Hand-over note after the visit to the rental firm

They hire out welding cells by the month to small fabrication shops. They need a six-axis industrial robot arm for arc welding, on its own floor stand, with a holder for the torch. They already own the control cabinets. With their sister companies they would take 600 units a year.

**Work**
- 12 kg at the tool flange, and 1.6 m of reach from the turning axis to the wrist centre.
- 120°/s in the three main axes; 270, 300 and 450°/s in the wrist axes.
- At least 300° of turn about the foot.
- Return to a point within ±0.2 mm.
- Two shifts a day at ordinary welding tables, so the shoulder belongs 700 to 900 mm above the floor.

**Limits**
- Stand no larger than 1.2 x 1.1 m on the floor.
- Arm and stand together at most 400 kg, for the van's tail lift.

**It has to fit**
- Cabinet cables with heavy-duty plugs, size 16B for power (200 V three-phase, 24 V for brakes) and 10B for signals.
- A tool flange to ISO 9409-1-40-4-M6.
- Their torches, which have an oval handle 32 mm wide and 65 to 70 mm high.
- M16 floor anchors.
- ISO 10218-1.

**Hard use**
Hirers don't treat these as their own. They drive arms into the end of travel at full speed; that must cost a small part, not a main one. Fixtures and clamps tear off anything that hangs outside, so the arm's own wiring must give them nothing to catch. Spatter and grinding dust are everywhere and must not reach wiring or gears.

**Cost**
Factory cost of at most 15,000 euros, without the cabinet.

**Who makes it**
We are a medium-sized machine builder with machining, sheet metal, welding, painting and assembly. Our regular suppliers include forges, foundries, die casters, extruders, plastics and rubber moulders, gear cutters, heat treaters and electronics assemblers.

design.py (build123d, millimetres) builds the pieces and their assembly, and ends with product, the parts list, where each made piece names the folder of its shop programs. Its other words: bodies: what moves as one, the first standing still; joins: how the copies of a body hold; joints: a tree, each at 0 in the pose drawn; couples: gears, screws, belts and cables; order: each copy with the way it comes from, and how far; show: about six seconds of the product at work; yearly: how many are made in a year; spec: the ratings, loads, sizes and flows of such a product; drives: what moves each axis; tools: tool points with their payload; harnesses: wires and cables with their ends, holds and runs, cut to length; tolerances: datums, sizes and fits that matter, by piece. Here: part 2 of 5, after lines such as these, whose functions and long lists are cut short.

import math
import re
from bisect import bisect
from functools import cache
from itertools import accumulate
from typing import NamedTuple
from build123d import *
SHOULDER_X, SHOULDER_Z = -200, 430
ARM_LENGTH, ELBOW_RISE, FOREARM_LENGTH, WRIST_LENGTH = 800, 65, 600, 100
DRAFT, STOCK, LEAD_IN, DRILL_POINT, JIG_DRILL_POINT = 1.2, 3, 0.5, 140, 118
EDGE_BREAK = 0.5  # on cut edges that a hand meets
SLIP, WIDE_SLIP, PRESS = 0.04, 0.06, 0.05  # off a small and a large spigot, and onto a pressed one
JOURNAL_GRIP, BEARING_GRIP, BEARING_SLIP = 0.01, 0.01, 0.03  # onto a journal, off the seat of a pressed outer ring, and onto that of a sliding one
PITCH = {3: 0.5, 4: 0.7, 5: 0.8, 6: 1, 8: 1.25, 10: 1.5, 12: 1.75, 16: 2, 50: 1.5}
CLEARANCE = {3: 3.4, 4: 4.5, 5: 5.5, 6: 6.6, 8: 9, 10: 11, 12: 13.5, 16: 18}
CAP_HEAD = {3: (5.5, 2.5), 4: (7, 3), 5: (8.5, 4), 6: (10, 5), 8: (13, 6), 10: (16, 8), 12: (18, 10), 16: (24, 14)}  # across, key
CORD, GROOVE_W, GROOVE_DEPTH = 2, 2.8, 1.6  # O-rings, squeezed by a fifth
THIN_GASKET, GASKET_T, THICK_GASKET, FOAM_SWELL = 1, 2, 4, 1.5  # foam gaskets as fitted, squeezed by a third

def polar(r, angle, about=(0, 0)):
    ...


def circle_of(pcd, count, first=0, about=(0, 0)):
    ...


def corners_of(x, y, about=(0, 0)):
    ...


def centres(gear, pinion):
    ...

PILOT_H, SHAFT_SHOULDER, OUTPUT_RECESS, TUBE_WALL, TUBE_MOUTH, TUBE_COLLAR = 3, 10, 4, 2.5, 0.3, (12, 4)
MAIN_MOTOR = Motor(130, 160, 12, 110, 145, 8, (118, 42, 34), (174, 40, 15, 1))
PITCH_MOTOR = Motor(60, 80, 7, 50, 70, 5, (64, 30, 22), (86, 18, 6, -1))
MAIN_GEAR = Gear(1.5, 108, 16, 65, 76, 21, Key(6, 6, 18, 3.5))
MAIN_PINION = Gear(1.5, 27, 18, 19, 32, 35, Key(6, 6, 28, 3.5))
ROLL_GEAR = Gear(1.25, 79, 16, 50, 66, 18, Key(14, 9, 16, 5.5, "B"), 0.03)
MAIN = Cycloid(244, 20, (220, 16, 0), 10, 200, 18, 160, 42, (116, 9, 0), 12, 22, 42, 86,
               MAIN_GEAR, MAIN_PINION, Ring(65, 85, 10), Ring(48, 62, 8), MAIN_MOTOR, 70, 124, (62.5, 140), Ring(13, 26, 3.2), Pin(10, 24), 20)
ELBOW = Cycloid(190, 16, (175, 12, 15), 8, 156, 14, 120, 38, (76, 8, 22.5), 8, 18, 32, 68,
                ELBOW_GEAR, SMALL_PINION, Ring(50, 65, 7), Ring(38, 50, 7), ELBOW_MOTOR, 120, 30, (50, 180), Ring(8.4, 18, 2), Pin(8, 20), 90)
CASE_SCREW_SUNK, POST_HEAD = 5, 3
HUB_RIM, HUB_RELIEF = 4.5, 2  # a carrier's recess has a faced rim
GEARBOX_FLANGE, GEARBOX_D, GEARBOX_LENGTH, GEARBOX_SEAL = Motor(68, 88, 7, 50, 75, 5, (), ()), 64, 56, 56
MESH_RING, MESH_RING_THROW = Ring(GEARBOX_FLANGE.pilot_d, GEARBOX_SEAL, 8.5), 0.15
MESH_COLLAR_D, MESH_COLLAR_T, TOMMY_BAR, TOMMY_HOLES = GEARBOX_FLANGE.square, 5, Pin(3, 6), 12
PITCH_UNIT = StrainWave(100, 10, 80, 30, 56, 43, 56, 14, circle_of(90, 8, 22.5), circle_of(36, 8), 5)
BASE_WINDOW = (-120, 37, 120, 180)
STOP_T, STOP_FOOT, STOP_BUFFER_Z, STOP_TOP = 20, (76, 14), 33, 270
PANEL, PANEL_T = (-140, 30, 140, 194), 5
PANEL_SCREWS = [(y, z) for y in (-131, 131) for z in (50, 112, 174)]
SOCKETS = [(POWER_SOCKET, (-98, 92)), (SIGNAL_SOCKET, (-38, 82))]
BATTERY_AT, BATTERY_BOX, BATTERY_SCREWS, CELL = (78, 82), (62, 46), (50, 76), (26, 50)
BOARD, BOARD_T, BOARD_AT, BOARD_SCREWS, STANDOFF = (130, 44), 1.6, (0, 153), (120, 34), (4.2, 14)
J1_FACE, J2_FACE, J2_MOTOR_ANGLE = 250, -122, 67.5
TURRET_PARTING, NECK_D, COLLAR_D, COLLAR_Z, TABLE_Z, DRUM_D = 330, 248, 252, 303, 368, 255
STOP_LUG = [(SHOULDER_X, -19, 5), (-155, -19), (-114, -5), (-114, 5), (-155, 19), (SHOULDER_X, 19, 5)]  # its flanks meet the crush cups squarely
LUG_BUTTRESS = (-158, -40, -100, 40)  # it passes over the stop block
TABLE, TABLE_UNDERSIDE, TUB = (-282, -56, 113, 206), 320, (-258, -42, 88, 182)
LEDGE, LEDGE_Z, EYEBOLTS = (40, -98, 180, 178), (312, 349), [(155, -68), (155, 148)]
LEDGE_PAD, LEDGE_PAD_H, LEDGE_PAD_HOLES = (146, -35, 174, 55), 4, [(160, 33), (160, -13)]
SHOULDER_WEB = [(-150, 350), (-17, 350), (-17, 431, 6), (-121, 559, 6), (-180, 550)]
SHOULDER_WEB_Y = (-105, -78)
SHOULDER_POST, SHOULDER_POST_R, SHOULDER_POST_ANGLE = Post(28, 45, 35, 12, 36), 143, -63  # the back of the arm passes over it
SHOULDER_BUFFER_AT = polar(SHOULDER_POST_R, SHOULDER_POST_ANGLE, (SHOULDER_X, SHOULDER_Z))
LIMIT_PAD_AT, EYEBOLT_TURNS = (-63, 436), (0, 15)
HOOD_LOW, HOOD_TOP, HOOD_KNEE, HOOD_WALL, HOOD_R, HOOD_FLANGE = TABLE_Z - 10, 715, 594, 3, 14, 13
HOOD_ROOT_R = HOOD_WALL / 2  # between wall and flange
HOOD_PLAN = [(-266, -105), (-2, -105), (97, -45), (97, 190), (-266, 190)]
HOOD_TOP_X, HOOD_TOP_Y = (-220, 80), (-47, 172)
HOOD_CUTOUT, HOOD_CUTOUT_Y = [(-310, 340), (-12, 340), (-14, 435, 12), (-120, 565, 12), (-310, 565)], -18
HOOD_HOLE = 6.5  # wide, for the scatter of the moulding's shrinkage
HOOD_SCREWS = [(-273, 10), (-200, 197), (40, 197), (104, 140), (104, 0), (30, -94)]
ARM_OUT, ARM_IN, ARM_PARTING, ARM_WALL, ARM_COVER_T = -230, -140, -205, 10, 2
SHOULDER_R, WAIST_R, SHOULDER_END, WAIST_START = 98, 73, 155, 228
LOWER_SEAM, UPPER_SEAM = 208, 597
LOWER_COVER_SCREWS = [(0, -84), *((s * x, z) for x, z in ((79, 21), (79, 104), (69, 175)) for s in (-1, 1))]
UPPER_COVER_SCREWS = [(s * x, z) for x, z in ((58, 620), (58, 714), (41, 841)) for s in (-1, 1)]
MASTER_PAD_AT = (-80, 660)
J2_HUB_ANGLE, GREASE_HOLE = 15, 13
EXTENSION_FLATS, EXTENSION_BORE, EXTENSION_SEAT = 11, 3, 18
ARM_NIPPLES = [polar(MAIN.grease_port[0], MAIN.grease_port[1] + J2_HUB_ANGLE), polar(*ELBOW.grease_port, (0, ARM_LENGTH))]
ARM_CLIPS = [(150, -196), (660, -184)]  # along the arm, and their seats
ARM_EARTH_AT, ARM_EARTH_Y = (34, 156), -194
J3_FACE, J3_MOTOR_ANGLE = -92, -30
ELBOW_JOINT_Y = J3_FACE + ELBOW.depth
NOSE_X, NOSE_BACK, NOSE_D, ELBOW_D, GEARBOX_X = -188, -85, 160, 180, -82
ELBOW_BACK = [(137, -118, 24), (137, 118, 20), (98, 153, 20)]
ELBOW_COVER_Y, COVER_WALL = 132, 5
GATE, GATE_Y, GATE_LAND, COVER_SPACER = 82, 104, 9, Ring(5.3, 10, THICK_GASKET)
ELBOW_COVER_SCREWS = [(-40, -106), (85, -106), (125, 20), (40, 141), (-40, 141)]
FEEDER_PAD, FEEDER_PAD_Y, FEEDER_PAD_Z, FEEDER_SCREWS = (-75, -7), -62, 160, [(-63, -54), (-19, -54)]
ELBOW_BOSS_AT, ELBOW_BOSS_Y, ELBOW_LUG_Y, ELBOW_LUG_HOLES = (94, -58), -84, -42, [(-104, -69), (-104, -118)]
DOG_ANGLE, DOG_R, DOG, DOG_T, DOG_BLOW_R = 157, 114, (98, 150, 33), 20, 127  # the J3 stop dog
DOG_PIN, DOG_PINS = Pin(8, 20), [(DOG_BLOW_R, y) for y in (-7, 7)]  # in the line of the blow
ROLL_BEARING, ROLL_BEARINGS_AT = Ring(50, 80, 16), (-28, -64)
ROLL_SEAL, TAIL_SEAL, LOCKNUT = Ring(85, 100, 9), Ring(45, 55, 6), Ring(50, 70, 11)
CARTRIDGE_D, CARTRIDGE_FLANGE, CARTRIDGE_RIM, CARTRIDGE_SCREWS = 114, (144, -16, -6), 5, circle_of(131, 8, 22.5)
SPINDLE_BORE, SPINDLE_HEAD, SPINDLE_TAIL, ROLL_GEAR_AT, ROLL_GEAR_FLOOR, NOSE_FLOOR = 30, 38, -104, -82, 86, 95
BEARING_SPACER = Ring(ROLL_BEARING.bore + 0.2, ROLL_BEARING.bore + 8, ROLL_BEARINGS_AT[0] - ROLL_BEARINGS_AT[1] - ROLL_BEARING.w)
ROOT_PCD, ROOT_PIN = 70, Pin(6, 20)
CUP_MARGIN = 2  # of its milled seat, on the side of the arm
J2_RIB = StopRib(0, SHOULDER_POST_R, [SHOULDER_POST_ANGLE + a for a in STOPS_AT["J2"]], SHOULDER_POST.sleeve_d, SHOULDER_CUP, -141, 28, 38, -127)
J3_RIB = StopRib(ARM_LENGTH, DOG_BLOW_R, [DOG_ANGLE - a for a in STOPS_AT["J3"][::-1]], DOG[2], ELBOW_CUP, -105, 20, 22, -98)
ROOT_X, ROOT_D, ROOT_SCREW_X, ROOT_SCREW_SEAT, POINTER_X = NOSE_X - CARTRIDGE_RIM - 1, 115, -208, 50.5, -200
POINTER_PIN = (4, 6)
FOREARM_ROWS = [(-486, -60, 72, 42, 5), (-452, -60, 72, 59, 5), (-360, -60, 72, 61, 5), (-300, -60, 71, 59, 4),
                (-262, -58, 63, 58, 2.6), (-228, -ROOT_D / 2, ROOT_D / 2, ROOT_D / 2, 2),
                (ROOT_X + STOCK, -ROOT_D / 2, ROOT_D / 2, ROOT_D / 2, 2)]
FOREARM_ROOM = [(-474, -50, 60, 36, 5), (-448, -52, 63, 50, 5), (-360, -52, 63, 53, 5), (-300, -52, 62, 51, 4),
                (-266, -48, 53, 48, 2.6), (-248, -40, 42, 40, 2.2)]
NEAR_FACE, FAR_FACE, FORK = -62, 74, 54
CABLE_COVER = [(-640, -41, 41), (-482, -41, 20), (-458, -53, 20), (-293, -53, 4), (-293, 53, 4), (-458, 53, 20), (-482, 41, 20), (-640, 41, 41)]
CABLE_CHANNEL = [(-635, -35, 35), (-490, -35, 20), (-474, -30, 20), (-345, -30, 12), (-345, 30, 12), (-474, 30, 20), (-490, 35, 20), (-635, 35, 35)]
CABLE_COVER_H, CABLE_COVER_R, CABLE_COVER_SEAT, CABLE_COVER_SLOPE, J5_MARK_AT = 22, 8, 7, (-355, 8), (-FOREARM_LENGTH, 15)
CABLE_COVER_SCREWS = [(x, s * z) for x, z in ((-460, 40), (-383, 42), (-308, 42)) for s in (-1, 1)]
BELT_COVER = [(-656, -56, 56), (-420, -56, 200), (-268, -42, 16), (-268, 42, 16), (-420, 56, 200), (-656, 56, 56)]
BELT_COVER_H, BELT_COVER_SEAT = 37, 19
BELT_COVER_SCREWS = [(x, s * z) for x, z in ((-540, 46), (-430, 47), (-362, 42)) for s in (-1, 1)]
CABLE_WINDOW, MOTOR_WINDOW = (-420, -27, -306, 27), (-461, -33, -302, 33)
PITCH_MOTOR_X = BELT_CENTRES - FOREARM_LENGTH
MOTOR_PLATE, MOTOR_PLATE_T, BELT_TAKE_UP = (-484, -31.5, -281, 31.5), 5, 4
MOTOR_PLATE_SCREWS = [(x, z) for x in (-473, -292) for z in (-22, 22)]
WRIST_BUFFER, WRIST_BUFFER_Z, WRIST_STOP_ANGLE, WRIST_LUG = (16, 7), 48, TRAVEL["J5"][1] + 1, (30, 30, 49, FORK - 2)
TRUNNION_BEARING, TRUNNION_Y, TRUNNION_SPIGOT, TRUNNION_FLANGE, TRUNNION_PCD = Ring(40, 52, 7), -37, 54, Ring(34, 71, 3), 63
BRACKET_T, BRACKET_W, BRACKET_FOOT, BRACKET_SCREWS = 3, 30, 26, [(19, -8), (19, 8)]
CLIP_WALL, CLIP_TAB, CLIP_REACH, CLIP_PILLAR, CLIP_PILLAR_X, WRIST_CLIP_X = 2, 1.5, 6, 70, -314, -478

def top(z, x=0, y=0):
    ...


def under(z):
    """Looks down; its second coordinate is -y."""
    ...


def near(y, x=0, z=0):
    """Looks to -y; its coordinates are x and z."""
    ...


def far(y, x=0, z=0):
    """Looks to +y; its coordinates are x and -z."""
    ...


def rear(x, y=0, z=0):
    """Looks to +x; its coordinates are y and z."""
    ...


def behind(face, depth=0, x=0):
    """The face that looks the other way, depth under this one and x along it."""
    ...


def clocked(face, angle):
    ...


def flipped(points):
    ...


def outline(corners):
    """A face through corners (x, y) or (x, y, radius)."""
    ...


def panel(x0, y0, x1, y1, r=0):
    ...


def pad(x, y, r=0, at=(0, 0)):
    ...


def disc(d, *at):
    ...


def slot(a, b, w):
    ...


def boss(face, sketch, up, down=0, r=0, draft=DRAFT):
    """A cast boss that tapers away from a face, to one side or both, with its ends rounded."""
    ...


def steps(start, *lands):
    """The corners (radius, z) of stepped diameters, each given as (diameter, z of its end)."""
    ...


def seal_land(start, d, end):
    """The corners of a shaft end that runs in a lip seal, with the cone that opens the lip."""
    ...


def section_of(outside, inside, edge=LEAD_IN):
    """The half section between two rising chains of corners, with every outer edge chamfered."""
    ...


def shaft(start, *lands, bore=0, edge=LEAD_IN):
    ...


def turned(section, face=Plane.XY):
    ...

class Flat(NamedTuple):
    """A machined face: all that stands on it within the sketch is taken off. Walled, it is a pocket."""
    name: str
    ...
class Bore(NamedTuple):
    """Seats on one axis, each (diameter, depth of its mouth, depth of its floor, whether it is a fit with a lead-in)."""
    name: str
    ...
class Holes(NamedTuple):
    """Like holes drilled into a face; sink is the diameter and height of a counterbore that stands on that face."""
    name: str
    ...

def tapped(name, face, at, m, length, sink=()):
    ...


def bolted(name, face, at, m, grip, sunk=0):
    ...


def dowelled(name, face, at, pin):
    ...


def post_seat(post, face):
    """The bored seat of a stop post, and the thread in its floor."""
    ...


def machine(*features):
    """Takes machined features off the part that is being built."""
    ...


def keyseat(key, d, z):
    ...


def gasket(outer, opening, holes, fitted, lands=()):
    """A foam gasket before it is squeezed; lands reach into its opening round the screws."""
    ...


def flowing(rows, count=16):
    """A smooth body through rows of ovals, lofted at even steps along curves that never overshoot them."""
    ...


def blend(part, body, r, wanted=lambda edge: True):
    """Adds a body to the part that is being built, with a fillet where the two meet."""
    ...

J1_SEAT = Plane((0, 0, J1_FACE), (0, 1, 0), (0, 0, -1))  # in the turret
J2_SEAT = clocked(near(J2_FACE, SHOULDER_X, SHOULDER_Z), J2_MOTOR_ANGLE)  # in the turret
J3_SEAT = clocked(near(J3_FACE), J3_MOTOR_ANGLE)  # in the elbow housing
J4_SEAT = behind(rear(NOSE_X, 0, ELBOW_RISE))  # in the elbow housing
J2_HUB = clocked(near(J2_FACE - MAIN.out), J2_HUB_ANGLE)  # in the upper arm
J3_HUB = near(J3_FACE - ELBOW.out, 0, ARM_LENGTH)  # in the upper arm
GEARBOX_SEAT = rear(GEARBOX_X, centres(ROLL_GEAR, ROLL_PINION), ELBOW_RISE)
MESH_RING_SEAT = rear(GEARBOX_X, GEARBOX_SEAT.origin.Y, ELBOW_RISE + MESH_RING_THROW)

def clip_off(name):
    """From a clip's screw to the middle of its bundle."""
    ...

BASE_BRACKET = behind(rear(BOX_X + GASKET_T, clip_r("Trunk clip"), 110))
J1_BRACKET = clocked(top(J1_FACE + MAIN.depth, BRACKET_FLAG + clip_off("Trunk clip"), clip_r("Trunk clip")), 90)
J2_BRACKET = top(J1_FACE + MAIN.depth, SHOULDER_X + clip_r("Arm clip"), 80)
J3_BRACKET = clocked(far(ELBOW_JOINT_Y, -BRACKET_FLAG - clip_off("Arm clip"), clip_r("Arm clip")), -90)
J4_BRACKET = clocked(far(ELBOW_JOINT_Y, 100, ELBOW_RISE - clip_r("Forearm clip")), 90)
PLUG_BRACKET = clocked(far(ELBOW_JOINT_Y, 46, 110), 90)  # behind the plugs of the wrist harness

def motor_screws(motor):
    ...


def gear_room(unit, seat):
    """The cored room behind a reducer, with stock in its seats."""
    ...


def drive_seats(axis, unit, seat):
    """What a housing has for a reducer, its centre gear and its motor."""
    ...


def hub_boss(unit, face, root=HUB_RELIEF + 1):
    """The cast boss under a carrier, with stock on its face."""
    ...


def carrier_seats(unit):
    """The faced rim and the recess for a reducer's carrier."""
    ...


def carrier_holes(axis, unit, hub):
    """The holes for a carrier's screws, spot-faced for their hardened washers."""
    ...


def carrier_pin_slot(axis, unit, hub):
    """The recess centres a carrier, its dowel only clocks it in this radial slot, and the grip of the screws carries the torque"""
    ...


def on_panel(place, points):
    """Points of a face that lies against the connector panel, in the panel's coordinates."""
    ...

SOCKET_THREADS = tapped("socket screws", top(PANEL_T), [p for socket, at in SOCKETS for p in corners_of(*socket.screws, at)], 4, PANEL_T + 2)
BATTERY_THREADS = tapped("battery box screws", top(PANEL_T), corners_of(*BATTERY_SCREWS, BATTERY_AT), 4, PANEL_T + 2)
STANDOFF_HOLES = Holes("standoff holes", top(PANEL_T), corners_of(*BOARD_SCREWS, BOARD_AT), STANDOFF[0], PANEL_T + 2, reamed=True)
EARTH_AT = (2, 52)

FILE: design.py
PANEL_CUTS = [SOCKET_THREADS, BATTERY_THREADS, STANDOFF_HOLES,
              tapped("bracket and earth screws", top(PANEL_T), [*on_panel(BASE_BRACKET, BRACKET_SCREWS), EARTH_AT], 5, PANEL_T + 2)]


def make_connector_panel():
    with BuildPart() as part:
        with BuildSketch():
            add(panel(*PANEL, 6))
            add(disc(CLEARANCE[5], *PANEL_SCREWS), mode=Mode.SUBTRACT)
            add([pad(*socket.cutout, 3, at) for socket, at in SOCKETS], mode=Mode.SUBTRACT)
            with Locations(BATTERY_AT):
                RectangleRounded(BATTERY_BOX[0] + 1, BATTERY_BOX[0] + 1, 6, mode=Mode.SUBTRACT)
        extrude(amount=PANEL_T)
        machine(*PANEL_CUTS)
    return part.part


def make_panel_gasket():
    return gasket(panel(*PANEL, 6), panel(*BASE_WINDOW, 6), disc(CLEARANCE[5], *PANEL_SCREWS), GASKET_T)


def make_encoder_board():
    with BuildPart() as part:
        with BuildSketch():
            Rectangle(*BOARD)
            add(disc(3.2, *corners_of(*BOARD_SCREWS)), mode=Mode.SUBTRACT)
        extrude(amount=BOARD_T)
    return part.part


# ================================================================ turret

J1_BACK, J2_BACK = behind(J1_SEAT, MAIN.depth), behind(J2_SEAT, MAIN.depth)
MAIN_CENTRES = centres(MAIN_GEAR, MAIN_PINION)


@cache
def turret_skin():
    parting, shoulder = top(TURRET_PARTING), (SHOULDER_X, SHOULDER_Z)
    rise, back = TABLE_Z - TURRET_PARTING, near(J2_BACK.origin.Y + STOCK)
    with BuildPart() as web:
        add(boss(near(SHOULDER_WEB_Y[1]), outline(SHOULDER_WEB), SHOULDER_WEB_Y[1] - SHOULDER_WEB_Y[0]))
        blend(web, boss(near(-100), slot((-100, LIMIT_PAD_AT[1]), LIMIT_PAD_AT, 29), 12, r=2), 4)
    with BuildPart() as drum:
        add(boss(back, disc(DRUM_D, shoulder), MAIN.depth + 2 * STOCK))
        blend(drum, boss(back, slot(shoulder, SHOULDER_BUFFER_AT, 2 * SHOULDER_POST.d), MAIN.depth + 2 * STOCK), 8)
        blend(drum, web.part, 4)
    with BuildPart() as part:
        add(boss(parting, disc(COLLAR_D), rise, TURRET_PARTING - COLLAR_Z, r=3))
        add(boss(parting, disc(NECK_D), 0, TURRET_PARTING - J1_FACE + STOCK))
        blend(part, boss(parting, panel(*LEDGE, 14), LEDGE_Z[1] - TURRET_PARTING, TURRET_PARTING - LEDGE_Z[0], r=4), 6)
        add(boss(top(LEDGE_Z[1] - 1), panel(*LEDGE_PAD, 6), LEDGE_PAD_H + 1, r=2))
        add(boss(parting, panel(*TABLE, 26), rise, TURRET_PARTING - TABLE_UNDERSIDE, r=3))
        add(boss(parting, pad(MAIN_MOTOR.square, MAIN_MOTOR.square, 14, (0, MAIN_CENTRES)), 0, TURRET_PARTING - COLLAR_Z - 6, r=3))  # under the J1 motor
        add(boss(parting, disc(68, (0, MAIN_CENTRES)), 0, TURRET_PARTING - STOP_TOP - 3, r=5))  # round the J1 pinion
        add(boss(parting, outline(STOP_LUG), 0, TURRET_PARTING - J1_FACE - 1, r=3))  # J1 stop lug
        add(boss(parting, panel(*LUG_BUTTRESS, 5), 0, TURRET_PARTING - STOP_TOP - 3, r=3))
        add(boss(top(TABLE_Z + 1), panel(*TUB, 24), 0, TABLE_Z + 1 - J1_BACK.origin.Z + 2, r=5), mode=Mode.SUBTRACT)
        for seat in TUB_PADS:
            add(boss(top(TURRET_PARTING), panel(*seat, 10), J1_BACK.origin.Z + STOCK - TURRET_PARTING))
        add(drum.part)
        add(boss(near(-50), panel(-150, 312, -86, 390, 6), 60, r=3))
        motor = behind(J2_BACK, -STOCK, MAIN_CENTRES)
        add(boss(motor, pad(MAIN_MOTOR.square + 4, MAIN_MOTOR.square + 4, 26), 32, r=4))
        add(boss(motor, disc(68), 67, r=5))  # round the J2 pinion
    return part.part


@cache
def turret_room():
    with BuildPart() as part:
        add([gear_room(MAIN, J1_SEAT), gear_room(MAIN, J2_SEAT)])
    return part.part


TUB_PADS = [(-70, 8, 70, 168), (-198, 60, -158, 100)]  # under the J1 motor and the cable brackets
EYEBOLT_THREADS = tapped("eyebolts", top(LEDGE_Z[1] - 2), EYEBOLTS, 12, 24, sink=(32, 3))
HOOD_THREADS = tapped("hood screws", top(TABLE_Z), HOOD_SCREWS, 5, 11)
SHOULDER_POST_SEAT = near(J2_FACE, *SHOULDER_BUFFER_AT)
LEDGE_END = Flat("end of the ledge", rear(LEDGE[2] - 2), panel(-200, 250, 300, 400))
DRUM_HOLES = Holes("clamping holes", near(J2_FACE - STOCK), [polar(112, a, (SHOULDER_X, SHOULDER_Z)) for a in (191, -11)], 8, MAIN.depth + 8)
TURRET_CUTS = [
    Flat("J1 face", J1_SEAT, pad(2 * COLLAR_D, 2 * COLLAR_D)),
    Flat("J2 face", near(J2_FACE), panel(-500, 150, -33, 700)),
    *(Flat("pad in the tub", top(J1_BACK.origin.Z), panel(x0 - 5, y0 - 5, x1 + 5, y1 + 5, 12), walled=True) for x0, y0, x1, y1 in TUB_PADS),
    Flat("J2 motor face", far(J2_BACK.origin.Y), panel(-400, -700, 0, -SHOULDER_Z + 12)),
    *drive_seats("J1", MAIN, J1_SEAT),
    *drive_seats("J2", MAIN, J2_SEAT),
    EYEBOLT_THREADS, HOOD_THREADS, *post_seat(SHOULDER_POST, SHOULDER_POST_SEAT),
    tapped("limit switch pad", near(-112), [LIMIT_PAD_AT], 8, 14),
    tapped("pad on the ledge", top(LEDGE_Z[1] + LEDGE_PAD_H), LEDGE_PAD_HOLES, 8, 14),
    *(tapped("cable bracket screws", place, BRACKET_SCREWS, 5, 9) for place in (J1_BRACKET, J2_BRACKET)),
]


def make_turret():
    with BuildPart() as part:
        add(turret_skin())
        add(turret_room(), mode=Mode.SUBTRACT)
        machine(*TURRET_CUTS, LEDGE_END, DRUM_HOLES)
    return part.part


def post_section(post):
    """The head keeps the sleeve on, and passes beside the crush cups."""
    return shaft(-post.spigot, (post.d - SLIP, post.high - POST_HEAD), (post.sleeve_d - 3, post.high))


def post_hole(post):
    grip = post.spigot + post.high - post.m
    return Holes("screw hole", top(post.high - post.m), [(0, 0)], CLEARANCE[post.m], grip + 0.2, sink=(CAP_HEAD[post.m][0] + 1, post.m + 1))


def make_shoulder_post():
    with BuildPart() as part:
        add(turned(post_section(SHOULDER_POST)))
        machine(post_hole(SHOULDER_POST))
    return part.part


def inset(corners, by):
    """The corners of an anticlockwise polygon whose sides have moved inward."""
    points, moved = [Vector(c[0], c[1]) for c in corners], []
    for k, here in enumerate(points):
        a, b = (here - points[k - 1]).normalized(), (points[(k + 1) % len(points)] - here).normalized()
        corner = here + Vector(-a.Y - b.Y, a.X + b.X) * (by / (1 + a.dot(b)))
        radius = [max(r - math.copysign(1, a.cross(b).Z) * by, 2) for r in corners[k][2:]]
        moved.append((corner.X, corner.Y, *radius))
    return moved


@cache
def hood_body(wall):
    """The hood's outside, or with a wall its inside; it runs on below the table."""
    (front, side), knee, corner, (back, far_side), _ = HOOD_PLAN
    with BuildPart() as part:
        extrude(near(0) * outline(inset([(front - 1, HOOD_LOW), (back, HOOD_LOW), (HOOD_TOP_X[1], HOOD_TOP), (HOOD_TOP_X[0], HOOD_TOP)], wall)), 300, both=True)
        across = [(side, HOOD_LOW), (far_side, HOOD_LOW), (HOOD_TOP_Y[1], HOOD_TOP), (HOOD_TOP_Y[0], HOOD_TOP), (side + 9, HOOD_KNEE)]
        extrude(rear(0) * outline(inset(across, wall)), 300, both=True, mode=Mode.INTERSECT)
        along = (Vector(corner) - Vector(knee)).normalized()
        split(bisect_by=Plane((*knee, TABLE_Z), along, (along.Y, -along.X, 0.04)).offset(-wall), keep=Keep.BOTTOM)
        fillet([edge for edge in part.edges() if edge.center().Z > TABLE_Z], HOOD_R - wall)
    return part.part


@cache
def hood_skin():
    with BuildPart() as part:
        add(hood_body(0))
        split(bisect_by=top(TABLE_Z))
        flange = boss(top(TABLE_Z), outline(inset([(*p, HOOD_R) for p in HOOD_PLAN], -HOOD_FLANGE)), HOOD_WALL, draft=0)
        blend(part, flange, HOOD_ROOT_R, lambda edge: edge.bounding_box().min.Z > TABLE_Z + 1)
    return part.part


@cache
def hood_moulding():
    with BuildPart() as part:
        add(hood_skin())
        add(hood_body(HOOD_WALL), mode=Mode.SUBTRACT)
        fillet(part.faces().sort_by(Axis.Z)[0].inner_wires()[0].edges(), HOOD_ROOT_R + HOOD_WALL)
        extrude(Rot(DRAFT, 0, 0) * (near(HOOD_CUTOUT_Y) * outline(HOOD_CUTOUT)), 120, mode=Mode.SUBTRACT)
        extrude(top(TABLE_Z) * disc(HOOD_HOLE, *HOOD_SCREWS), HOOD_WALL, mode=Mode.SUBTRACT)
    return part.part


def make_hood():
    with BuildPart() as part:
        add(hood_moulding())
    return part.part


def make_hood_gasket():
    """It lies under the flange, and ends with it at the cutout."""
    plan = [(*p, HOOD_R) for p in HOOD_PLAN]
    opening = [outline(plan), panel(-300, -150, HOOD_CUTOUT[1][0], HOOD_CUTOUT_Y - 8)]
    return gasket(outline(inset(plan, -HOOD_FLANGE)), opening, disc(CLEARANCE[5], *HOOD_SCREWS), GASKET_T)


# ================================================================ upper arm

ARM_SIDE = [(-SHOULDER_R, -SHOULDER_R, SHOULDER_R), (SHOULDER_R, -SHOULDER_R, SHOULDER_R), (SHOULDER_R, SHOULDER_END, 60), (WAIST_R, WAIST_START, 80),
            (WAIST_R, ARM_LENGTH + WAIST_R, WAIST_R), (-WAIST_R, ARM_LENGTH + WAIST_R, WAIST_R), (-WAIST_R, WAIST_START, 80), (-SHOULDER_R, SHOULDER_END, 60)]
ARM_SEAT = ARM_OUT + ARM_COVER_T + THIN_GASKET
SHOULDER_IN, ELBOW_IN = J2_HUB.origin.Y + OUTPUT_RECESS, J3_HUB.origin.Y + OUTPUT_RECESS
SHOULDER_BACK = SHOULDER_IN - HUB_RELIEF
SHOULDER_FLOOR, ELBOW_FLOOR = J2_HUB.origin.Y - MAIN.hub_t - 2, J3_HUB.origin.Y - ELBOW.hub_t - 2
ARM_CLIP_X = -clip_off("Arm clip")


def cup_seats(rib):
    """The two end faces of a stop rib; x points away from the joint."""
    back = rib.striker_w / 2 + rib.cup.length
    return [Plane(clocked(near(rib.cup_y, 0, rib.axis_z), angle).location * Plane((rib.r, -side * back, 0), (1, 0, 0), (0, side, 0)).location)
            for angle, side in zip(rib.angles, (1, -1))]


def rib_corners(rib):
    """Half of a stop rib's outline (x, z), with stock on its end."""
    seat = cup_seats(rib)[0]
    inner_leg = rib.leg - rib.w * math.tan(math.asin(abs(seat.z_dir.Z)) / 2)
    corners = [seat.from_local_coords((side * rib.w / 2, 0, STOCK - leg)) for side, leg in ((-1, inner_leg), (-1, 0), (1, 0), (1, rib.leg))]
    return [(corner.X, corner.Z, r) for corner, r in zip(corners, (10, 5, 5, rib.w))]


def stop_rib(rib, root):
    half = rib_corners(rib)
    return boss(near(root), outline([*half, *((-x, *rest) for x, *rest in half[::-1])]), 0, rib.crest - root, r=3)


def cup_flats(rib):
    high = rib.cup.d + 2 * CUP_MARGIN + 8
    return [Flat("seat of a crush cup", seat, pad(rib.w + 10, high, 0, (0, side * 4))) for seat, side in zip(cup_seats(rib), (1, -1))]


@cache
def upper_arm_skin():
    with BuildPart() as part:
        add(boss(near(ARM_PARTING), outline(ARM_SIDE), ARM_PARTING - ARM_OUT, ARM_IN - ARM_PARTING, r=7))
        relief = [(SHOULDER_BACK, -120), (ARM_IN + 10, -120), (ARM_IN + 10, WAIST_START + 20), (SHOULDER_BACK, 130, 60)]
        extrude(rear(0) * outline(relief), 120, both=True, mode=Mode.SUBTRACT)
        blend(part, hub_boss(MAIN, far(SHOULDER_IN)), 3)
        add(hub_boss(ELBOW, far(ELBOW_IN, 0, ARM_LENGTH), ELBOW_IN - ARM_IN + 2))
        add(boss(near(ARM_PARTING), outline([(-60, 580), (-60, 740), (-83, 685, 20), (-83, 635, 20)]), 0, ARM_IN - ARM_PARTING - 8))  # mastering pad
        for rib, back in ((J2_RIB, SHOULDER_IN), (J3_RIB, ARM_IN)):
            blend(part, stop_rib(rib, back - 8), 4)
    return part.part


def arm_windows():
    return [outline([(-73, -73, 73), (73, -73, 73), (73, 140, 30), (52, 192, 14), (-52, 192, 14), (-73, 140, 30)]),
            outline([(-48, 612, 14), (48, 612, 14), (48, ARM_LENGTH + 48, 48), (-48, ARM_LENGTH + 48, 48)])]


@cache
def upper_arm_room():
    """The cable way from hub to hub, with a window over each"""
    roof = ARM_OUT + ARM_WALL + 2
    lengthwise = [(roof, -120), (SHOULDER_FLOOR, -120), (SHOULDER_FLOOR, 85, 30), (ELBOW_FLOOR, WAIST_START, 60), (ELBOW_FLOOR, 900), (roof, 900)]
    with BuildPart() as part:
        add(boss(near(ARM_PARTING), outline(inset(ARM_SIDE, ARM_WALL)), ARM_PARTING - roof - 0.5, ELBOW_FLOOR - ARM_PARTING - 0.5, r=5))
        extrude(rear(0) * outline(lengthwise), 120, both=True, mode=Mode.INTERSECT)
        for window in arm_windows():
            extrude(near(roof + 4) * window, roof + 5 - ARM_OUT)
        for z, seat in ARM_CLIPS:
            add(boss(near(ARM_IN, ARM_CLIP_X + 7, z), pad(40, 24, 10), ARM_IN - seat + 2), mode=Mode.SUBTRACT)
        add(boss(near(ARM_IN), disc(20, ARM_EARTH_AT), ARM_IN - ARM_EARTH_Y + 2), mode=Mode.SUBTRACT)
    return part.part

def hub_seats(unit):
    """The seats for a reducer's carrier, and the hole for the harness."""
    return [*carrier_seats(unit), (unit.seal.bore + 4, OUTPUT_RECESS, OUTPUT_RECESS + unit.hub_t + STOCK, False)]


J2_HUB_HOLES, J3_HUB_HOLES = carrier_holes("J2", MAIN, J2_HUB), carrier_holes("J3", ELBOW, J3_HUB)
ARM_COVER_THREADS = tapped("cover screws", near(ARM_SEAT), LOWER_COVER_SCREWS + UPPER_COVER_SCREWS, 6, 13)
NIPPLE_SEATS = [Holes("nipple seat", near(floor + 2), [at], 2, 1, sink=(EXTENSION_SEAT, floor + 2 - ARM_OUT))
                for at, floor in zip(ARM_NIPPLES, (SHOULDER_FLOOR, ELBOW_FLOOR))]
EXTENSION_LENGTHS = [round(seat.face.origin.Y - ARM_SEAT + THIN_GASKET) for seat in NIPPLE_SEATS]
GREASE_WAYS = [tapped("grease way", far(hub.origin.Y), flipped([at]), 8, unit.hub_t + 3) for at, hub, unit in zip(ARM_NIPPLES, (J2_HUB, J3_HUB), (MAIN, ELBOW))]
MASTER_PAD = Flat("mastering pad", behind(rear(MASTER_PAD_AT[0], 0, MASTER_PAD_AT[1])), pad(600, 200))
ARM_CLIP_THREADS = [tapped("clip screw", near(seat), [(ARM_CLIP_X, z)], 5, 12) for z, seat in ARM_CLIPS]
CUP_THREADS = [tapped("crush cup screw", seat, [(0, 0)], 4, 12)._replace(point=JIG_DRILL_POINT) for rib in (J2_RIB, J3_RIB) for seat in cup_seats(rib)]
ARM_CLAMPING = [Holes("clamping holes", far(y), flipped(at), 8, 32)
                for y, at in ((SHOULDER_BACK, [(-55, 78), (55, 78)]), (ARM_IN, [(-32, 626), (32, 626), (0, 722)]))]
ARM_EARTH_THREAD = tapped("earth screw", near(ARM_EARTH_Y), [ARM_EARTH_AT], 5, 10, sink=(22, 3))
UPPER_ARM_CUTS = [
    Flat("lower cover seat", near(ARM_SEAT), panel(-150, -150, 150, LOWER_SEAM)),
    Flat("upper cover seat", near(ARM_SEAT), panel(-150, UPPER_SEAM, 150, ARM_LENGTH + 150)),
    *(Flat("clip seat", near(seat, ARM_CLIP_X + 7, z), pad(50, 34, 12), walled=True) for z, seat in ARM_CLIPS),
    J2_HUB_HOLES, J3_HUB_HOLES, ARM_COVER_THREADS, *ARM_CLIP_THREADS, ARM_EARTH_THREAD,
    carrier_pin_slot("J2", MAIN, J2_HUB), carrier_pin_slot("J3", ELBOW, J3_HUB),
    Bore("J2 carrier seat", far(SHOULDER_IN), hub_seats(MAIN)),
    Bore("J3 carrier seat", far(ELBOW_IN, 0, ARM_LENGTH), hub_seats(ELBOW)),
]


def make_upper_arm():
    with BuildPart() as part:
        add(upper_arm_skin())
        add(upper_arm_room(), mode=Mode.SUBTRACT)
        machine(*UPPER_ARM_CUTS, *NIPPLE_SEATS, *GREASE_WAYS, *ARM_CLAMPING, MASTER_PAD, *cup_flats(J2_RIB), *cup_flats(J3_RIB), *CUP_THREADS)
    return part.part


def arm_cover_outline(start, end):
    with BuildSketch() as sketch:
        add(outline(inset(ARM_SIDE, 2.5)))
        add(panel(-150, start, 150, end), mode=Mode.INTERSECT)
    return sketch.sketch


LOWER_COVER, UPPER_COVER = arm_cover_outline(-150, LOWER_SEAM - 1), arm_cover_outline(UPPER_SEAM + 1, ARM_LENGTH + 150)


def arm_cover(shape, screws, grease_hole):
    with BuildPart() as part:
        with BuildSketch():
            add(shape)
            add(disc(CLEARANCE[6], *screws), mode=Mode.SUBTRACT)
            add(disc(GREASE_HOLE, grease_hole), mode=Mode.SUBTRACT)
        extrude(amount=ARM_COVER_T)
    return part.part


def lower_cover_blank():
    return arm_cover(LOWER_COVER, LOWER_COVER_SCREWS, ARM_NIPPLES[0])


def make_lower_arm_cover():
    with BuildPart() as part:
        add(lower_cover_blank())
        chamfer([edge for face in part.faces().filter_by(Plane.XY) for edge in face.outer_wire().edges()], EDGE_BREAK)
    return part.part


def make_upper_arm_cover():
    return arm_cover(UPPER_COVER, UPPER_COVER_SCREWS, ARM_NIPPLES[1])


def arm_gasket(shape, window, screws, nipple):
    lands = [slot(nipple, (-SHOULDER_R, nipple[1]), 2 * GREASE_HOLE), *(disc(16, at) for at in screws)]
    return gasket(shape, window, [disc(CLEARANCE[6], *screws), disc(EXTENSION_FLATS, nipple)], THIN_GASKET, lands)


def make_lower_arm_gasket():
    return arm_gasket(LOWER_COVER, arm_windows()[0], LOWER_COVER_SCREWS, ARM_NIPPLES[0])


def make_upper_arm_gasket():
    return arm_gasket(UPPER_COVER, arm_windows()[1], UPPER_COVER_SCREWS, ARM_NIPPLES[1])


# ================================================================ elbow

ELBOW_WALL_T, ELBOW_COVER_X, ELBOW_COVER_FACE = 15, NOSE_BACK + THICK_GASKET, ELBOW_JOINT_Y + THICK_GASKET
ELBOW_COVER = [(ELBOW_COVER_X, ELBOW_BACK[0][1], 20), *ELBOW_BACK, (ELBOW_COVER_X, ELBOW_BACK[-1][1], 20)]
BULKHEAD_Y, BULKHEAD_HALF = GATE_Y + GATE_LAND, GATE / 2 + GATE_LAND


def gate_outline(start, more=0):
    """The gate for the J4 gearbox, or with more the land round it, about the J4 axis."""
    half, end = GATE / 2 + more, GATE_Y + more
    return outline([(start, -half), (end, -half, 10 + more), (end, half, 10 + more), (start, half)])


@cache
def elbow_housing_skin():
    """A barrel round J4 and a drum round J3 on one wall; their bosses start behind that wall, which is then cut flat."""
    start, r, length = ELBOW_JOINT_Y + 10, ELBOW_D / 2, 126 - NOSE_X

    def raised(sketch, y, edge):
        return boss(near(start), sketch, start - y, r=edge)

    def in_front(edge):
        return edge.bounding_box().min.Y < start - 1

    with BuildPart() as gusset:
        add(raised(outline([(-128, 50), (-128, -34, 12), (-70, -76), (-40, 50)]), -78, 5))
        blend(gusset, raised(panel(-126, -142, -92, 20, 12), ELBOW_LUG_Y - 2, 3), 8, in_front)  # lug
    with BuildPart() as drum:
        add(raised(disc(ELBOW.flange_d + 16), J3_FACE - STOCK, 3))
        blend(drum, raised(slot((50, -31), ELBOW_BOSS_AT, 54), ELBOW_BOSS_Y - 2, 8), 8, in_front)  # round the J3 pinion
        blend(drum, raised(outline([(-100, ELBOW_BACK[0][1]), *ELBOW_BACK, (-80, ELBOW_BACK[-1][1], 14), (-100, 100)]), ELBOW_JOINT_Y - ELBOW_WALL_T, 3), 6, in_front)
    with BuildPart() as part:
        add(turned([(0, -length - 6), (r, -length, 8), (r, -92, 300), (NOSE_D / 2, STOCK), (0, STOCK)], clocked(J4_SEAT, 20)))
        blend(part, raised(panel(FEEDER_PAD[0], 110, FEEDER_PAD[1], FEEDER_PAD_Z + STOCK, 5), FEEDER_PAD_Y, 3), 4, in_front)
        blend(part, raised(outline([(7, 110), (117, 110), (62, 167, 14)]), FEEDER_PAD_Y, 6), 6, in_front)  # lifting boss
        blend(part, gusset.part, 8, in_front)
        blend(part, raised(slot((-124, 52), (-70, 29), 35), J3_FACE - STOCK, 3), 8, in_front)  # seat of the stop dog
        split(bisect_by=Plane((70, 0, 173), z_dir=(1, -0.04, 1)), keep=Keep.BOTTOM)
        add(drum.part)
        extrude(far(ELBOW_JOINT_Y) * outline([(NOSE_BACK, -200), (200, -200), (200, 200), (-140, 200), (-140, 28), (NOSE_BACK, 28)]), 150, mode=Mode.SUBTRACT)
        add(boss(rear(NOSE_BACK, 0, ELBOW_RISE), gate_outline(18, GATE_LAND), 0, 58, r=8))  # round the J4 pinion; the cover seals on its back
        add(boss(GEARBOX_SEAT.offset(NOSE_BACK - GEARBOX_X), pad(72, 72, 12), GEARBOX_X - NOSE_BACK + STOCK))
        add(boss(far(ELBOW_JOINT_Y), outline(flipped(inset([(-58, ELBOW_BACK[0][1], 8), *ELBOW_BACK, (-58, ELBOW_BACK[-1][1], 8)], 1))[::-1]), STOCK))
    return part.part


@cache
def elbow_housing_room():
    r = CARTRIDGE_D / 2 - STOCK - 2
    with BuildPart() as part:
        add(gear_room(ELBOW, J3_SEAT))
        add(turned([(0, NOSE_X - NOSE_BACK - 2), (20, NOSE_X - NOSE_BACK - 2), (20, STOCK - ROLL_GEAR_FLOOR), (r - 1, STOCK - ROLL_GEAR_FLOOR, 4),
                    (r, 2 * STOCK), (0, 2 * STOCK)], J4_SEAT))
    return part.part


J3_BACK = behind(J3_SEAT, ELBOW.depth)
FEEDER_THREADS = tapped("feeder screws", top(FEEDER_PAD_Z), FEEDER_SCREWS, 6, 13)
LUG_THREADS = tapped("hose guide holes", near(ELBOW_LUG_Y + 4), ELBOW_LUG_HOLES, 6, 9, sink=(20, 7))
STOP_BOLT_THREAD = tapped("limit dog bolt", near(ELBOW_BOSS_Y), [ELBOW_BOSS_AT], 12, 20, sink=(22, 12))
DOG_SEAT = clocked(near(J3_FACE), DOG_ANGLE)
DOG_PIN_HOLES = Holes("stop dog pins", DOG_SEAT, DOG_PINS, DOG_PIN.d, DOG_PIN.length / 2 + 2, reamed=True)
J4_GREASE_INLET = Holes("J4 grease inlet", far(BULKHEAD_Y - 3, -114, ELBOW_RISE), [(0, 0)], 8 - PITCH[8], 30, (8, 10), (16, 4))
J4_VENT = Holes("J4 grease vent", top(142), [(-118, 30)], 8 - PITCH[8], 36, (8, 14), (16, 10))
NOSE_CLAMPING = Holes("clamping holes", J4_SEAT.offset(CARTRIDGE_FLANGE[1]), circle_of(132, 2, 90), 8, NOSE_BACK - NOSE_X + CARTRIDGE_FLANGE[1] + 1)
DRUM_CLAMPING = [Holes(name, far(ELBOW_JOINT_Y + STOCK), flipped([polar(ELBOW.case_screws[0] / 2, a) for a in (30, 90, 240)]), d, depth, point=JIG_DRILL_POINT)
                 for name, d, depth in (("sinks for the clamping screws", 16, 10), ("clamping holes", 8, ELBOW.depth + 2 * STOCK + 1))]
ELBOW_HOUSING_CUTS = [
    Flat("cover and motor face", far(ELBOW_JOINT_Y), panel(-62, -200, 200, 200)),
    Flat("J3 face", near(J3_FACE), pad(500, 500)),
    *drive_seats("J3", ELBOW, J3_SEAT),
    Flat("nose face", J4_SEAT, pad(300, 300)),
    Bore("J4 cartridge seat", J4_SEAT, [(CARTRIDGE_FLANGE[0] + 2, 0, -CARTRIDGE_FLANGE[1], False),
                                        (CARTRIDGE_D + 2 * GROOVE_W, -CARTRIDGE_FLANGE[1], GROOVE_DEPTH - CARTRIDGE_FLANGE[1], False),
                                        (CARTRIDGE_D, GROOVE_DEPTH - CARTRIDGE_FLANGE[1], 42, True), (CARTRIDGE_D - 4, 42, ROLL_GEAR_FLOOR, False),
                                        (LOCKNUT.d + 6, ROLL_GEAR_FLOOR, NOSE_FLOOR, False), (TAIL_SEAL.d, NOSE_FLOOR, NOSE_FLOOR + TAIL_SEAL.w, True),
                                        (TAIL_SEAL.bore + 2, NOSE_FLOOR + TAIL_SEAL.w, NOSE_BACK - NOSE_X + 1, False)]),
    tapped("cartridge screws", J4_SEAT.offset(CARTRIDGE_FLANGE[1]), CARTRIDGE_SCREWS, 6, 13),
    NOSE_CLAMPING, Holes("zero mark for the pointer", J4_SEAT, [(0, NOSE_D / 2 - 3.5)], 2.5, 2),
    Flat("gearbox face", GEARBOX_SEAT, panel(-80, -GATE / 2, 100, GATE / 2)),
    Bore("mesh ring seat", MESH_RING_SEAT, [(MESH_RING.d + 2 * GROOVE_W, 0, GROOVE_DEPTH, False), (MESH_RING.d, GROOVE_DEPTH, MESH_RING.w + 0.5, True)]),
    Bore("J4 pinion room", GEARBOX_SEAT, [(38, MESH_RING.w + 0.5, 51, False)]),
    tapped("gearbox screws", GEARBOX_SEAT, motor_screws(GEARBOX_FLANGE), 5, 13),
    J4_GREASE_INLET, J4_VENT,
    Flat("feeder pad", top(FEEDER_PAD_Z), panel(-140, -120, 15, 40)),
    FEEDER_THREADS, STOP_BOLT_THREAD, DOG_PIN_HOLES,
    tapped("stop dog screw", DOG_SEAT, [(DOG_R, 0)], 8, 16),
    LUG_THREADS,
    tapped("cover screws", far(ELBOW_JOINT_Y), flipped(ELBOW_COVER_SCREWS), 5, 10),
    *(tapped("cable bracket screws", place, BRACKET_SCREWS, 5, 9) for place in (J3_BRACKET, J4_BRACKET, PLUG_BRACKET)),
]


def make_elbow_housing():
    with BuildPart() as part:
        add(elbow_housing_skin())
        add(elbow_housing_room(), mode=Mode.SUBTRACT)
        machine(*ELBOW_HOUSING_CUTS, *DRUM_CLAMPING)
    return part.part


DOG_HOLE = bolted("screw hole", top(DOG_T - 8), [(DOG_R, 0)], 8, DOG_T - 8, 9)._replace(sink=(14, 9))
DOG_CUTS = [DOG_HOLE, DOG_PIN_HOLES._replace(face=under(0))]


def make_stop_dog():
    start, end, half = DOG[0], DOG[1], DOG[2] / 2
    with BuildPart() as part:
        extrude(outline([(start, -half, 2), (end, -half, half), (end, half, half), (start, half, 2)]), DOG_T)
        machine(*DOG_CUTS)
    return part.part


ELBOW_COVER_RIM, ELBOW_COVER_DEPTH, ELBOW_COVER_EAR, FLUTE_W = near(ELBOW_COVER_FACE - STOCK), ELBOW_COVER_Y - ELBOW_COVER_FACE + STOCK, 8, 21
FLUTES = [((x, z), (x + 30, z) if x > 120 else (x, z + math.copysign(30, z))) for x, z in ELBOW_COVER_SCREWS]


@cache
def elbow_cover_skin():
    """A deep tray over both elbow motors, with a flute down to each screw."""
    with BuildPart() as part:
        add(boss(ELBOW_COVER_RIM, outline(ELBOW_COVER), 0, ELBOW_COVER_DEPTH, r=16))
        extrude(rear(ELBOW_COVER_X, 0, ELBOW_RISE) * gate_outline(ELBOW_COVER_RIM.origin.Y, GATE_LAND), COVER_WALL)  # land for the gate gasket
        for a, b in FLUTES:
            add(boss(near(ELBOW_COVER_Y + 1), slot(a, b, FLUTE_W), ELBOW_COVER_DEPTH - STOCK - ELBOW_COVER_EAR - 1), mode=Mode.SUBTRACT)
    return part.part


@cache
def elbow_cover_room():
    """With a gate in front for the J4 gearbox"""
    mouth = ELBOW_COVER_RIM.offset(1)
    with BuildPart() as part:
        add(boss(mouth, outline(inset(ELBOW_COVER, COVER_WALL)), 0, ELBOW_COVER_DEPTH + 1 - COVER_WALL, r=11))
        for a, b in FLUTES:
            add(boss(near(ELBOW_COVER_Y), slot(a, b, FLUTE_W + 2 * COVER_WALL), ELBOW_COVER_DEPTH + 2), mode=Mode.SUBTRACT)
        add(boss(mouth, pad(50, GATE + 2, 0, (NOSE_BACK, ELBOW_RISE)), 0, GATE_Y - mouth.origin.Y, r=10))
    return part.part


ELBOW_COVER_HOLES = bolted("screw holes", far(ELBOW_COVER_FACE + ELBOW_COVER_EAR), flipped(ELBOW_COVER_SCREWS), 5, ELBOW_COVER_EAR)._replace(sink=(12, 3))
ELBOW_COVER_CUTS = [Flat("joint face", near(ELBOW_COVER_FACE), pad(500, 500)), ELBOW_COVER_HOLES]


def make_elbow_cover():
    with BuildPart() as part:
        add(elbow_cover_skin())
        add(elbow_cover_room(), mode=Mode.SUBTRACT)
        machine(*ELBOW_COVER_CUTS)
    return part.part


def make_elbow_gasket():
    return gasket(outline(ELBOW_COVER), outline(inset(ELBOW_COVER, GATE_LAND)), disc(COVER_SPACER.d, *ELBOW_COVER_SCREWS), THICK_GASKET,
                  [slot(a, b, FLUTE_W + COVER_WALL) for a, b in FLUTES])


def make_gate_gasket():
    with BuildPart() as part:
        with BuildSketch():
            add(gate_outline(ELBOW_JOINT_Y, GATE_LAND))
            add(gate_outline(ELBOW_JOINT_Y), mode=Mode.SUBTRACT)
        extrude(amount=THICK_GASKET * FOAM_SWELL)
    return part.part


def collar_hole(name, angle, d, depth):
    rim = Plane((*polar(MESH_COLLAR_D / 2, angle), MESH_COLLAR_T / 2), (0, 0, 1), (*polar(1, angle), 0))
    return Holes(name, rim, [(0, 0)], d, depth, point=JIG_DRILL_POINT)


MESH_RING_SECTION = shaft(-MESH_RING.w, (MESH_RING.d - SLIP, 0), (MESH_COLLAR_D, MESH_COLLAR_T), bore=MESH_RING.bore - 2)
MESH_RING_BORE = Bore("eccentric bore", top(MESH_COLLAR_T, 0, -MESH_RING_THROW), [(MESH_RING.bore, 0, MESH_COLLAR_T + MESH_RING.w + 0.5, True)])
MESH_RING_HOLES = [*(collar_hole("tommy hole", 90 + (k + 0.5) * 360 / TOMMY_HOLES, *TOMMY_BAR) for k in range(TOMMY_HOLES)),
                   collar_hole("mark of the thick side", 90, 2, 1)]


def make_mesh_ring():
    """An eccentric round the gearbox's pilot. With the gearbox seated and its screws snug, a tommy bar turns the collar until the tightest
    place of the J4 mesh has 0.02 of play, which leaves up to 0.07 elsewhere; the screws then clamp the collar and lock it."""
    with BuildPart() as part:
        add(turned(MESH_RING_SECTION))
        machine(MESH_RING_BORE, *MESH_RING_HOLES)
    return part.part


def make_bearing_spacer():
    """Ground to the length of the cartridge's shoulder: the locknut clamps gear and inner rings through it, and the balls keep their preload."""
    return ring(BEARING_SPACER, LEAD_IN)


CARTRIDGE_SECTION = section_of(
    steps(ROLL_BEARINGS_AT[1], (ROLL_BEARING.d + 16, -40), (CARTRIDGE_D - WIDE_SLIP, CARTRIDGE_FLANGE[1]), CARTRIDGE_FLANGE[::2], (CARTRIDGE_D, CARTRIDGE_RIM)),
    steps(ROLL_BEARINGS_AT[1], (ROLL_BEARING.d - BEARING_GRIP, ROLL_BEARINGS_AT[1] + ROLL_BEARING.w), (ROLL_BEARING.d - 7, ROLL_BEARINGS_AT[0]),
          (ROLL_BEARING.d - BEARING_GRIP, -10), (ROLL_SEAL.d - 8, CARTRIDGE_RIM - ROLL_SEAL.w), (ROLL_SEAL.d, CARTRIDGE_RIM)))
CARTRIDGE_HOLES = bolted("flange holes", top(CARTRIDGE_FLANGE[2]), CARTRIDGE_SCREWS, 6, CARTRIDGE_FLANGE[2] - CARTRIDGE_FLANGE[1])


def make_roll_cartridge():
    with BuildPart() as part:
        add(turned(CARTRIDGE_SECTION))
        machine(CARTRIDGE_HOLES)
    return part.part


SPINDLE_THREAD = (ROLL_GEAR_AT - LOCKNUT.w - 1, ROLL_GEAR_AT + 3)
SPINDLE_SECTION = section_of(
    seal_land(SPINDLE_TAIL, TAIL_SEAL.bore, SPINDLE_THREAD[0]) + steps(SPINDLE_THREAD[0], (ROLL_GEAR.bore, ROLL_BEARINGS_AT[1] - 1))
    + steps(ROLL_BEARINGS_AT[1], (ROLL_BEARING.bore + JOURNAL_GRIP, ROLL_BEARINGS_AT[0] + ROLL_BEARING.w), (ROLL_BEARING.bore + 8, -7),
            (ROLL_SEAL.bore - SLIP, SPINDLE_HEAD)),
    [(SPINDLE_BORE / 2 + 2, SPINDLE_TAIL), (SPINDLE_BORE / 2, SPINDLE_TAIL + 5), (SPINDLE_BORE / 2, 0), (26, 16), (26, SPINDLE_HEAD)])
SPINDLE_CUTS = [keyseat(ROLL_GEAR.key, ROLL_GEAR.bore, ROLL_GEAR_AT + ROLL_GEAR.length / 2),
                *(tapped("forearm screw", Plane((*polar(ROLL_SEAL.bore / 2, a), NOSE_X - ROOT_SCREW_X), (0, 0, 1), (*polar(1, a), 0)), [(0, 0)], 6, 19)
                  for a in (0, 180, 270))]
ROOT_BOLT_HOLES = Holes("forearm bolts", under(0), circle_of(ROOT_PCD, 8, 22.5), CLEARANCE[6], SPINDLE_HEAD + 1, sink=(10.5, 7.5))
ROOT_PIN_HOLE = dowelled("forearm pin", top(SPINDLE_HEAD), [(0, ROOT_PCD / 2)], ROOT_PIN)


def make_roll_spindle():
    with BuildPart() as part:
        add(turned(SPINDLE_SECTION))
        machine(*SPINDLE_CUTS, ROOT_BOLT_HOLES, ROOT_PIN_HOLE)
    return part.part


# ================================================================ forearm

@cache
def forearm_skin():
    with BuildPart() as part:
        add(flowing(FOREARM_ROWS))
        with BuildPart() as cheeks:
            extrude(near(NEAR_FACE - STOCK) * outline(CABLE_COVER), -45)
            extrude(near(FAR_FACE + STOCK) * outline(BELT_COVER), 62)
            extrude(top(0) * panel(-700, -FORK, FOREARM_ROWS[0][0] + 2, FORK, 6), 100, both=True, mode=Mode.SUBTRACT)
        extrude(top(0) * panel(-700, -FORK + 1, FOREARM_ROWS[0][0] + 1, FORK - 1, 6), 100, both=True, mode=Mode.SUBTRACT)
    return part.part


@cache
def forearm_room():
    with BuildPart() as part:
        add(flowing(FOREARM_ROOM))
        extrude(rear(FOREARM_ROOM[-1][0] - 10) * disc(50), 50)
        extrude(rear(NOSE_X - SPINDLE_HEAD + STOCK) * disc(ROLL_SEAL.bore - 4 * STOCK), 41)
        extrude(near(-30) * panel(*CABLE_WINDOW, 12), -30 - NEAR_FACE + 2 * STOCK)
        extrude(far(30) * panel(*MOTOR_WINDOW, 6), FAR_FACE - 30 + 2 * STOCK)
    return part.part


ROOT_HOLES = [bolted("spindle screw", face, [(0, 0)], 6, 22, 12)
              for face in (far(ROOT_SCREW_SEAT, ROOT_SCREW_X), near(-ROOT_SCREW_SEAT, ROOT_SCREW_X), top(ROOT_SCREW_SEAT, ROOT_SCREW_X))]
POINTER_HOLE = Holes("zero pointer", under(1 - ROOT_D / 2), [(POINTER_X, 0)], POINTER_PIN[0], POINTER_PIN[1] + 3, sink=(10, 2), reamed=True)
PITCH_CASE_THREADS = tapped("J5 reducer screws", far(FAR_FACE, -FOREARM_LENGTH), PITCH_UNIT.case_screws, 4, 12)
MOTOR_PLATE_THREADS = tapped("motor plate screws", far(FAR_FACE), MOTOR_PLATE_SCREWS, 5, 10)
WRIST_CLIP_THREAD = tapped("clip screw", near(NEAR_FACE), [(WRIST_CLIP_X, -clip_off("Wrist clip"))], 5, 12)
TRUNNION_THREADS = tapped("trunnion screws", near(NEAR_FACE, -FOREARM_LENGTH), circle_of(TRUNNION_PCD, 4, 45), 4, -NEAR_FACE - FORK + 2)
ROOT_FLOOR = rear(NOSE_X - SPINDLE_HEAD)
FOREARM_CUTS = [
    Flat("belt side", far(FAR_FACE, -450), pad(600, 300)),
    Flat("cable side", near(NEAR_FACE, -450), pad(600, 300)),
    Flat("root face", rear(ROOT_X), pad(300, 300)),
    Bore("spindle seat", rear(ROOT_X), [(ROLL_SEAL.bore, 0, SPINDLE_HEAD + ROOT_X - NOSE_X, True)]),
    Bore("J5 reducer seat", far(FAR_FACE, -FOREARM_LENGTH), [(PITCH_UNIT.body_d, 0, FAR_FACE - FORK + 1, True)]),
    tapped("forearm bolts", ROOT_FLOOR, ROOT_BOLT_HOLES.at, 6, 14), dowelled("forearm pin", ROOT_FLOOR, flipped(ROOT_PIN_HOLE.at), ROOT_PIN),
    Bore("trunnion seat", near(NEAR_FACE, -FOREARM_LENGTH), [(TRUNNION_SPIGOT, 0, -NEAR_FACE - FORK + 1, True)]), TRUNNION_THREADS,
    *ROOT_HOLES, POINTER_HOLE, PITCH_CASE_THREADS, MOTOR_PLATE_THREADS, WRIST_CLIP_THREAD,
    tapped("belt cover screws", far(FAR_FACE), BELT_COVER_SCREWS, 5, 12),
    tapped("cable cover screws", near(NEAR_FACE), CABLE_COVER_SCREWS, 5, 10),
    tapped("J5 buffer", far(FAR_FACE), [(-FOREARM_LENGTH, -WRIST_BUFFER_Z)], 8, FAR_FACE - FORK + 3),
]


def make_forearm():
    with BuildPart() as part:
        add(forearm_skin())
        add(forearm_room(), mode=Mode.SUBTRACT)
        machine(*FOREARM_CUTS)
    return part.part


CABLE_COVER_RIM = near(NEAR_FACE + STOCK)


@cache
def cable_cover_skin():
    (knee, drop), end, crown = CABLE_COVER_SLOPE, CABLE_COVER[3][0], NEAR_FACE - CABLE_COVER_H
    wedge = [(2 * knee - end, crown - drop), (2 * end - knee, crown - drop), (2 * end - knee, crown + 2 * drop)]
    run_out = [(x + 20, z, 10) if x == end else (x, z, r) for x, z, r in CABLE_COVER]  # the rounded edge runs out at the square end
    with BuildPart() as part:
        add(boss(CABLE_COVER_RIM, outline(run_out), CABLE_COVER_H + STOCK, r=CABLE_COVER_R))
        add(boss(CABLE_COVER_RIM, outline(CABLE_COVER), CABLE_COVER_H + 2 * STOCK), mode=Mode.INTERSECT)
        extrude(top(0) * outline(wedge), 80, both=True, mode=Mode.SUBTRACT)
    return part.part

@cache
def cable_cover_room():
    return boss(CABLE_COVER_RIM.offset(-1), outline(CABLE_CHANNEL), CABLE_COVER_H + STOCK + 1 - COVER_WALL, r=3, draft=2)


CABLE_COVER_HOLES = bolted("screw holes", near(NEAR_FACE - CABLE_COVER_SEAT), CABLE_COVER_SCREWS, 5, CABLE_COVER_SEAT, CABLE_COVER_H - CABLE_COVER_SEAT + 1)
TRUNNION_RECESS = TRUNNION_FLANGE.d + 3
CABLE_COVER_CUTS = [Flat("joint face", far(NEAR_FACE, -450), pad(600, 300)), CABLE_COVER_HOLES,
                    Holes("mark over the J5 axis", near(NEAR_FACE - CABLE_COVER_H), [J5_MARK_AT], 2.5, 0.8),
                    Bore("recess for the trunnion", far(NEAR_FACE, -FOREARM_LENGTH), [(TRUNNION_RECESS, 0, 6, False)])]


def make_cable_cover():
    with BuildPart() as part:
        add(cable_cover_skin())
        add(cable_cover_room(), mode=Mode.SUBTRACT)
        machine(*CABLE_COVER_CUTS)
    return part.part


def make_cable_cover_gasket():
    opening = [outline(CABLE_CHANNEL), disc(TRUNNION_RECESS, (-FOREARM_LENGTH, 0))]
    return gasket(outline(CABLE_COVER), opening, disc(CLEARANCE[5], *CABLE_COVER_SCREWS), THIN_GASKET)


BELT_COVER_LANDS = [slot((x, z), (x, z * 1.5), 18) for x, z in BELT_COVER_SCREWS]
BELT_COVER_RIM = far(FAR_FACE - STOCK)


@cache
def belt_cover_skin():
    return boss(BELT_COVER_RIM, outline(BELT_COVER), BELT_COVER_H + STOCK, r=12)


@cache
def belt_cover_room():
    depth = BELT_COVER_H + STOCK
    with BuildPart() as part:
        add(boss(BELT_COVER_RIM.offset(-1), outline(inset(BELT_COVER, COVER_WALL)), depth + 1 - COVER_WALL, r=7))
        for land in BELT_COVER_LANDS:
            add(boss(BELT_COVER_RIM.offset(depth), land, 0, depth + 2), mode=Mode.SUBTRACT)
    return part.part


BELT_COVER_HOLES = bolted("screw holes", far(FAR_FACE + BELT_COVER_SEAT), BELT_COVER_SCREWS, 5, BELT_COVER_SEAT, BELT_COVER_H - BELT_COVER_SEAT + 1)
BELT_COVER_CUTS = [Flat("joint face", near(FAR_FACE, -450), pad(600, 300)), BELT_COVER_HOLES,
                   Bore("recess for the J5 reducer", near(FAR_FACE, -FOREARM_LENGTH), [(PITCH_UNIT.flange_d + 3, 0, PITCH_UNIT.flange_t + 1, False)])]


def make_belt_cover():
    with BuildPart() as part:
        add(belt_cover_skin())
        add(belt_cover_room(), mode=Mode.SUBTRACT)
        machine(*BELT_COVER_CUTS)
    return part.part


def make_belt_cover_gasket():
    return gasket(outline(BELT_COVER), outline(inset(BELT_COVER, COVER_WALL)), disc(CLEARANCE[5], *BELT_COVER_SCREWS), THIN_GASKET, BELT_COVER_LANDS)


MOTOR_PLATE_FACE, CLIP_PILLAR_AT = far(FAR_FACE), (CLIP_PILLAR_X, clip_off("Forearm clip"))
MOTOR_PLATE_CUTS = [tapped("motor screws and pillar", top(MOTOR_PLATE_T), [*circle_of(PITCH_MOTOR.pcd, 4, 45, (PITCH_MOTOR_X, 0)), CLIP_PILLAR_AT], 5, MOTOR_PLATE_T + 2)]
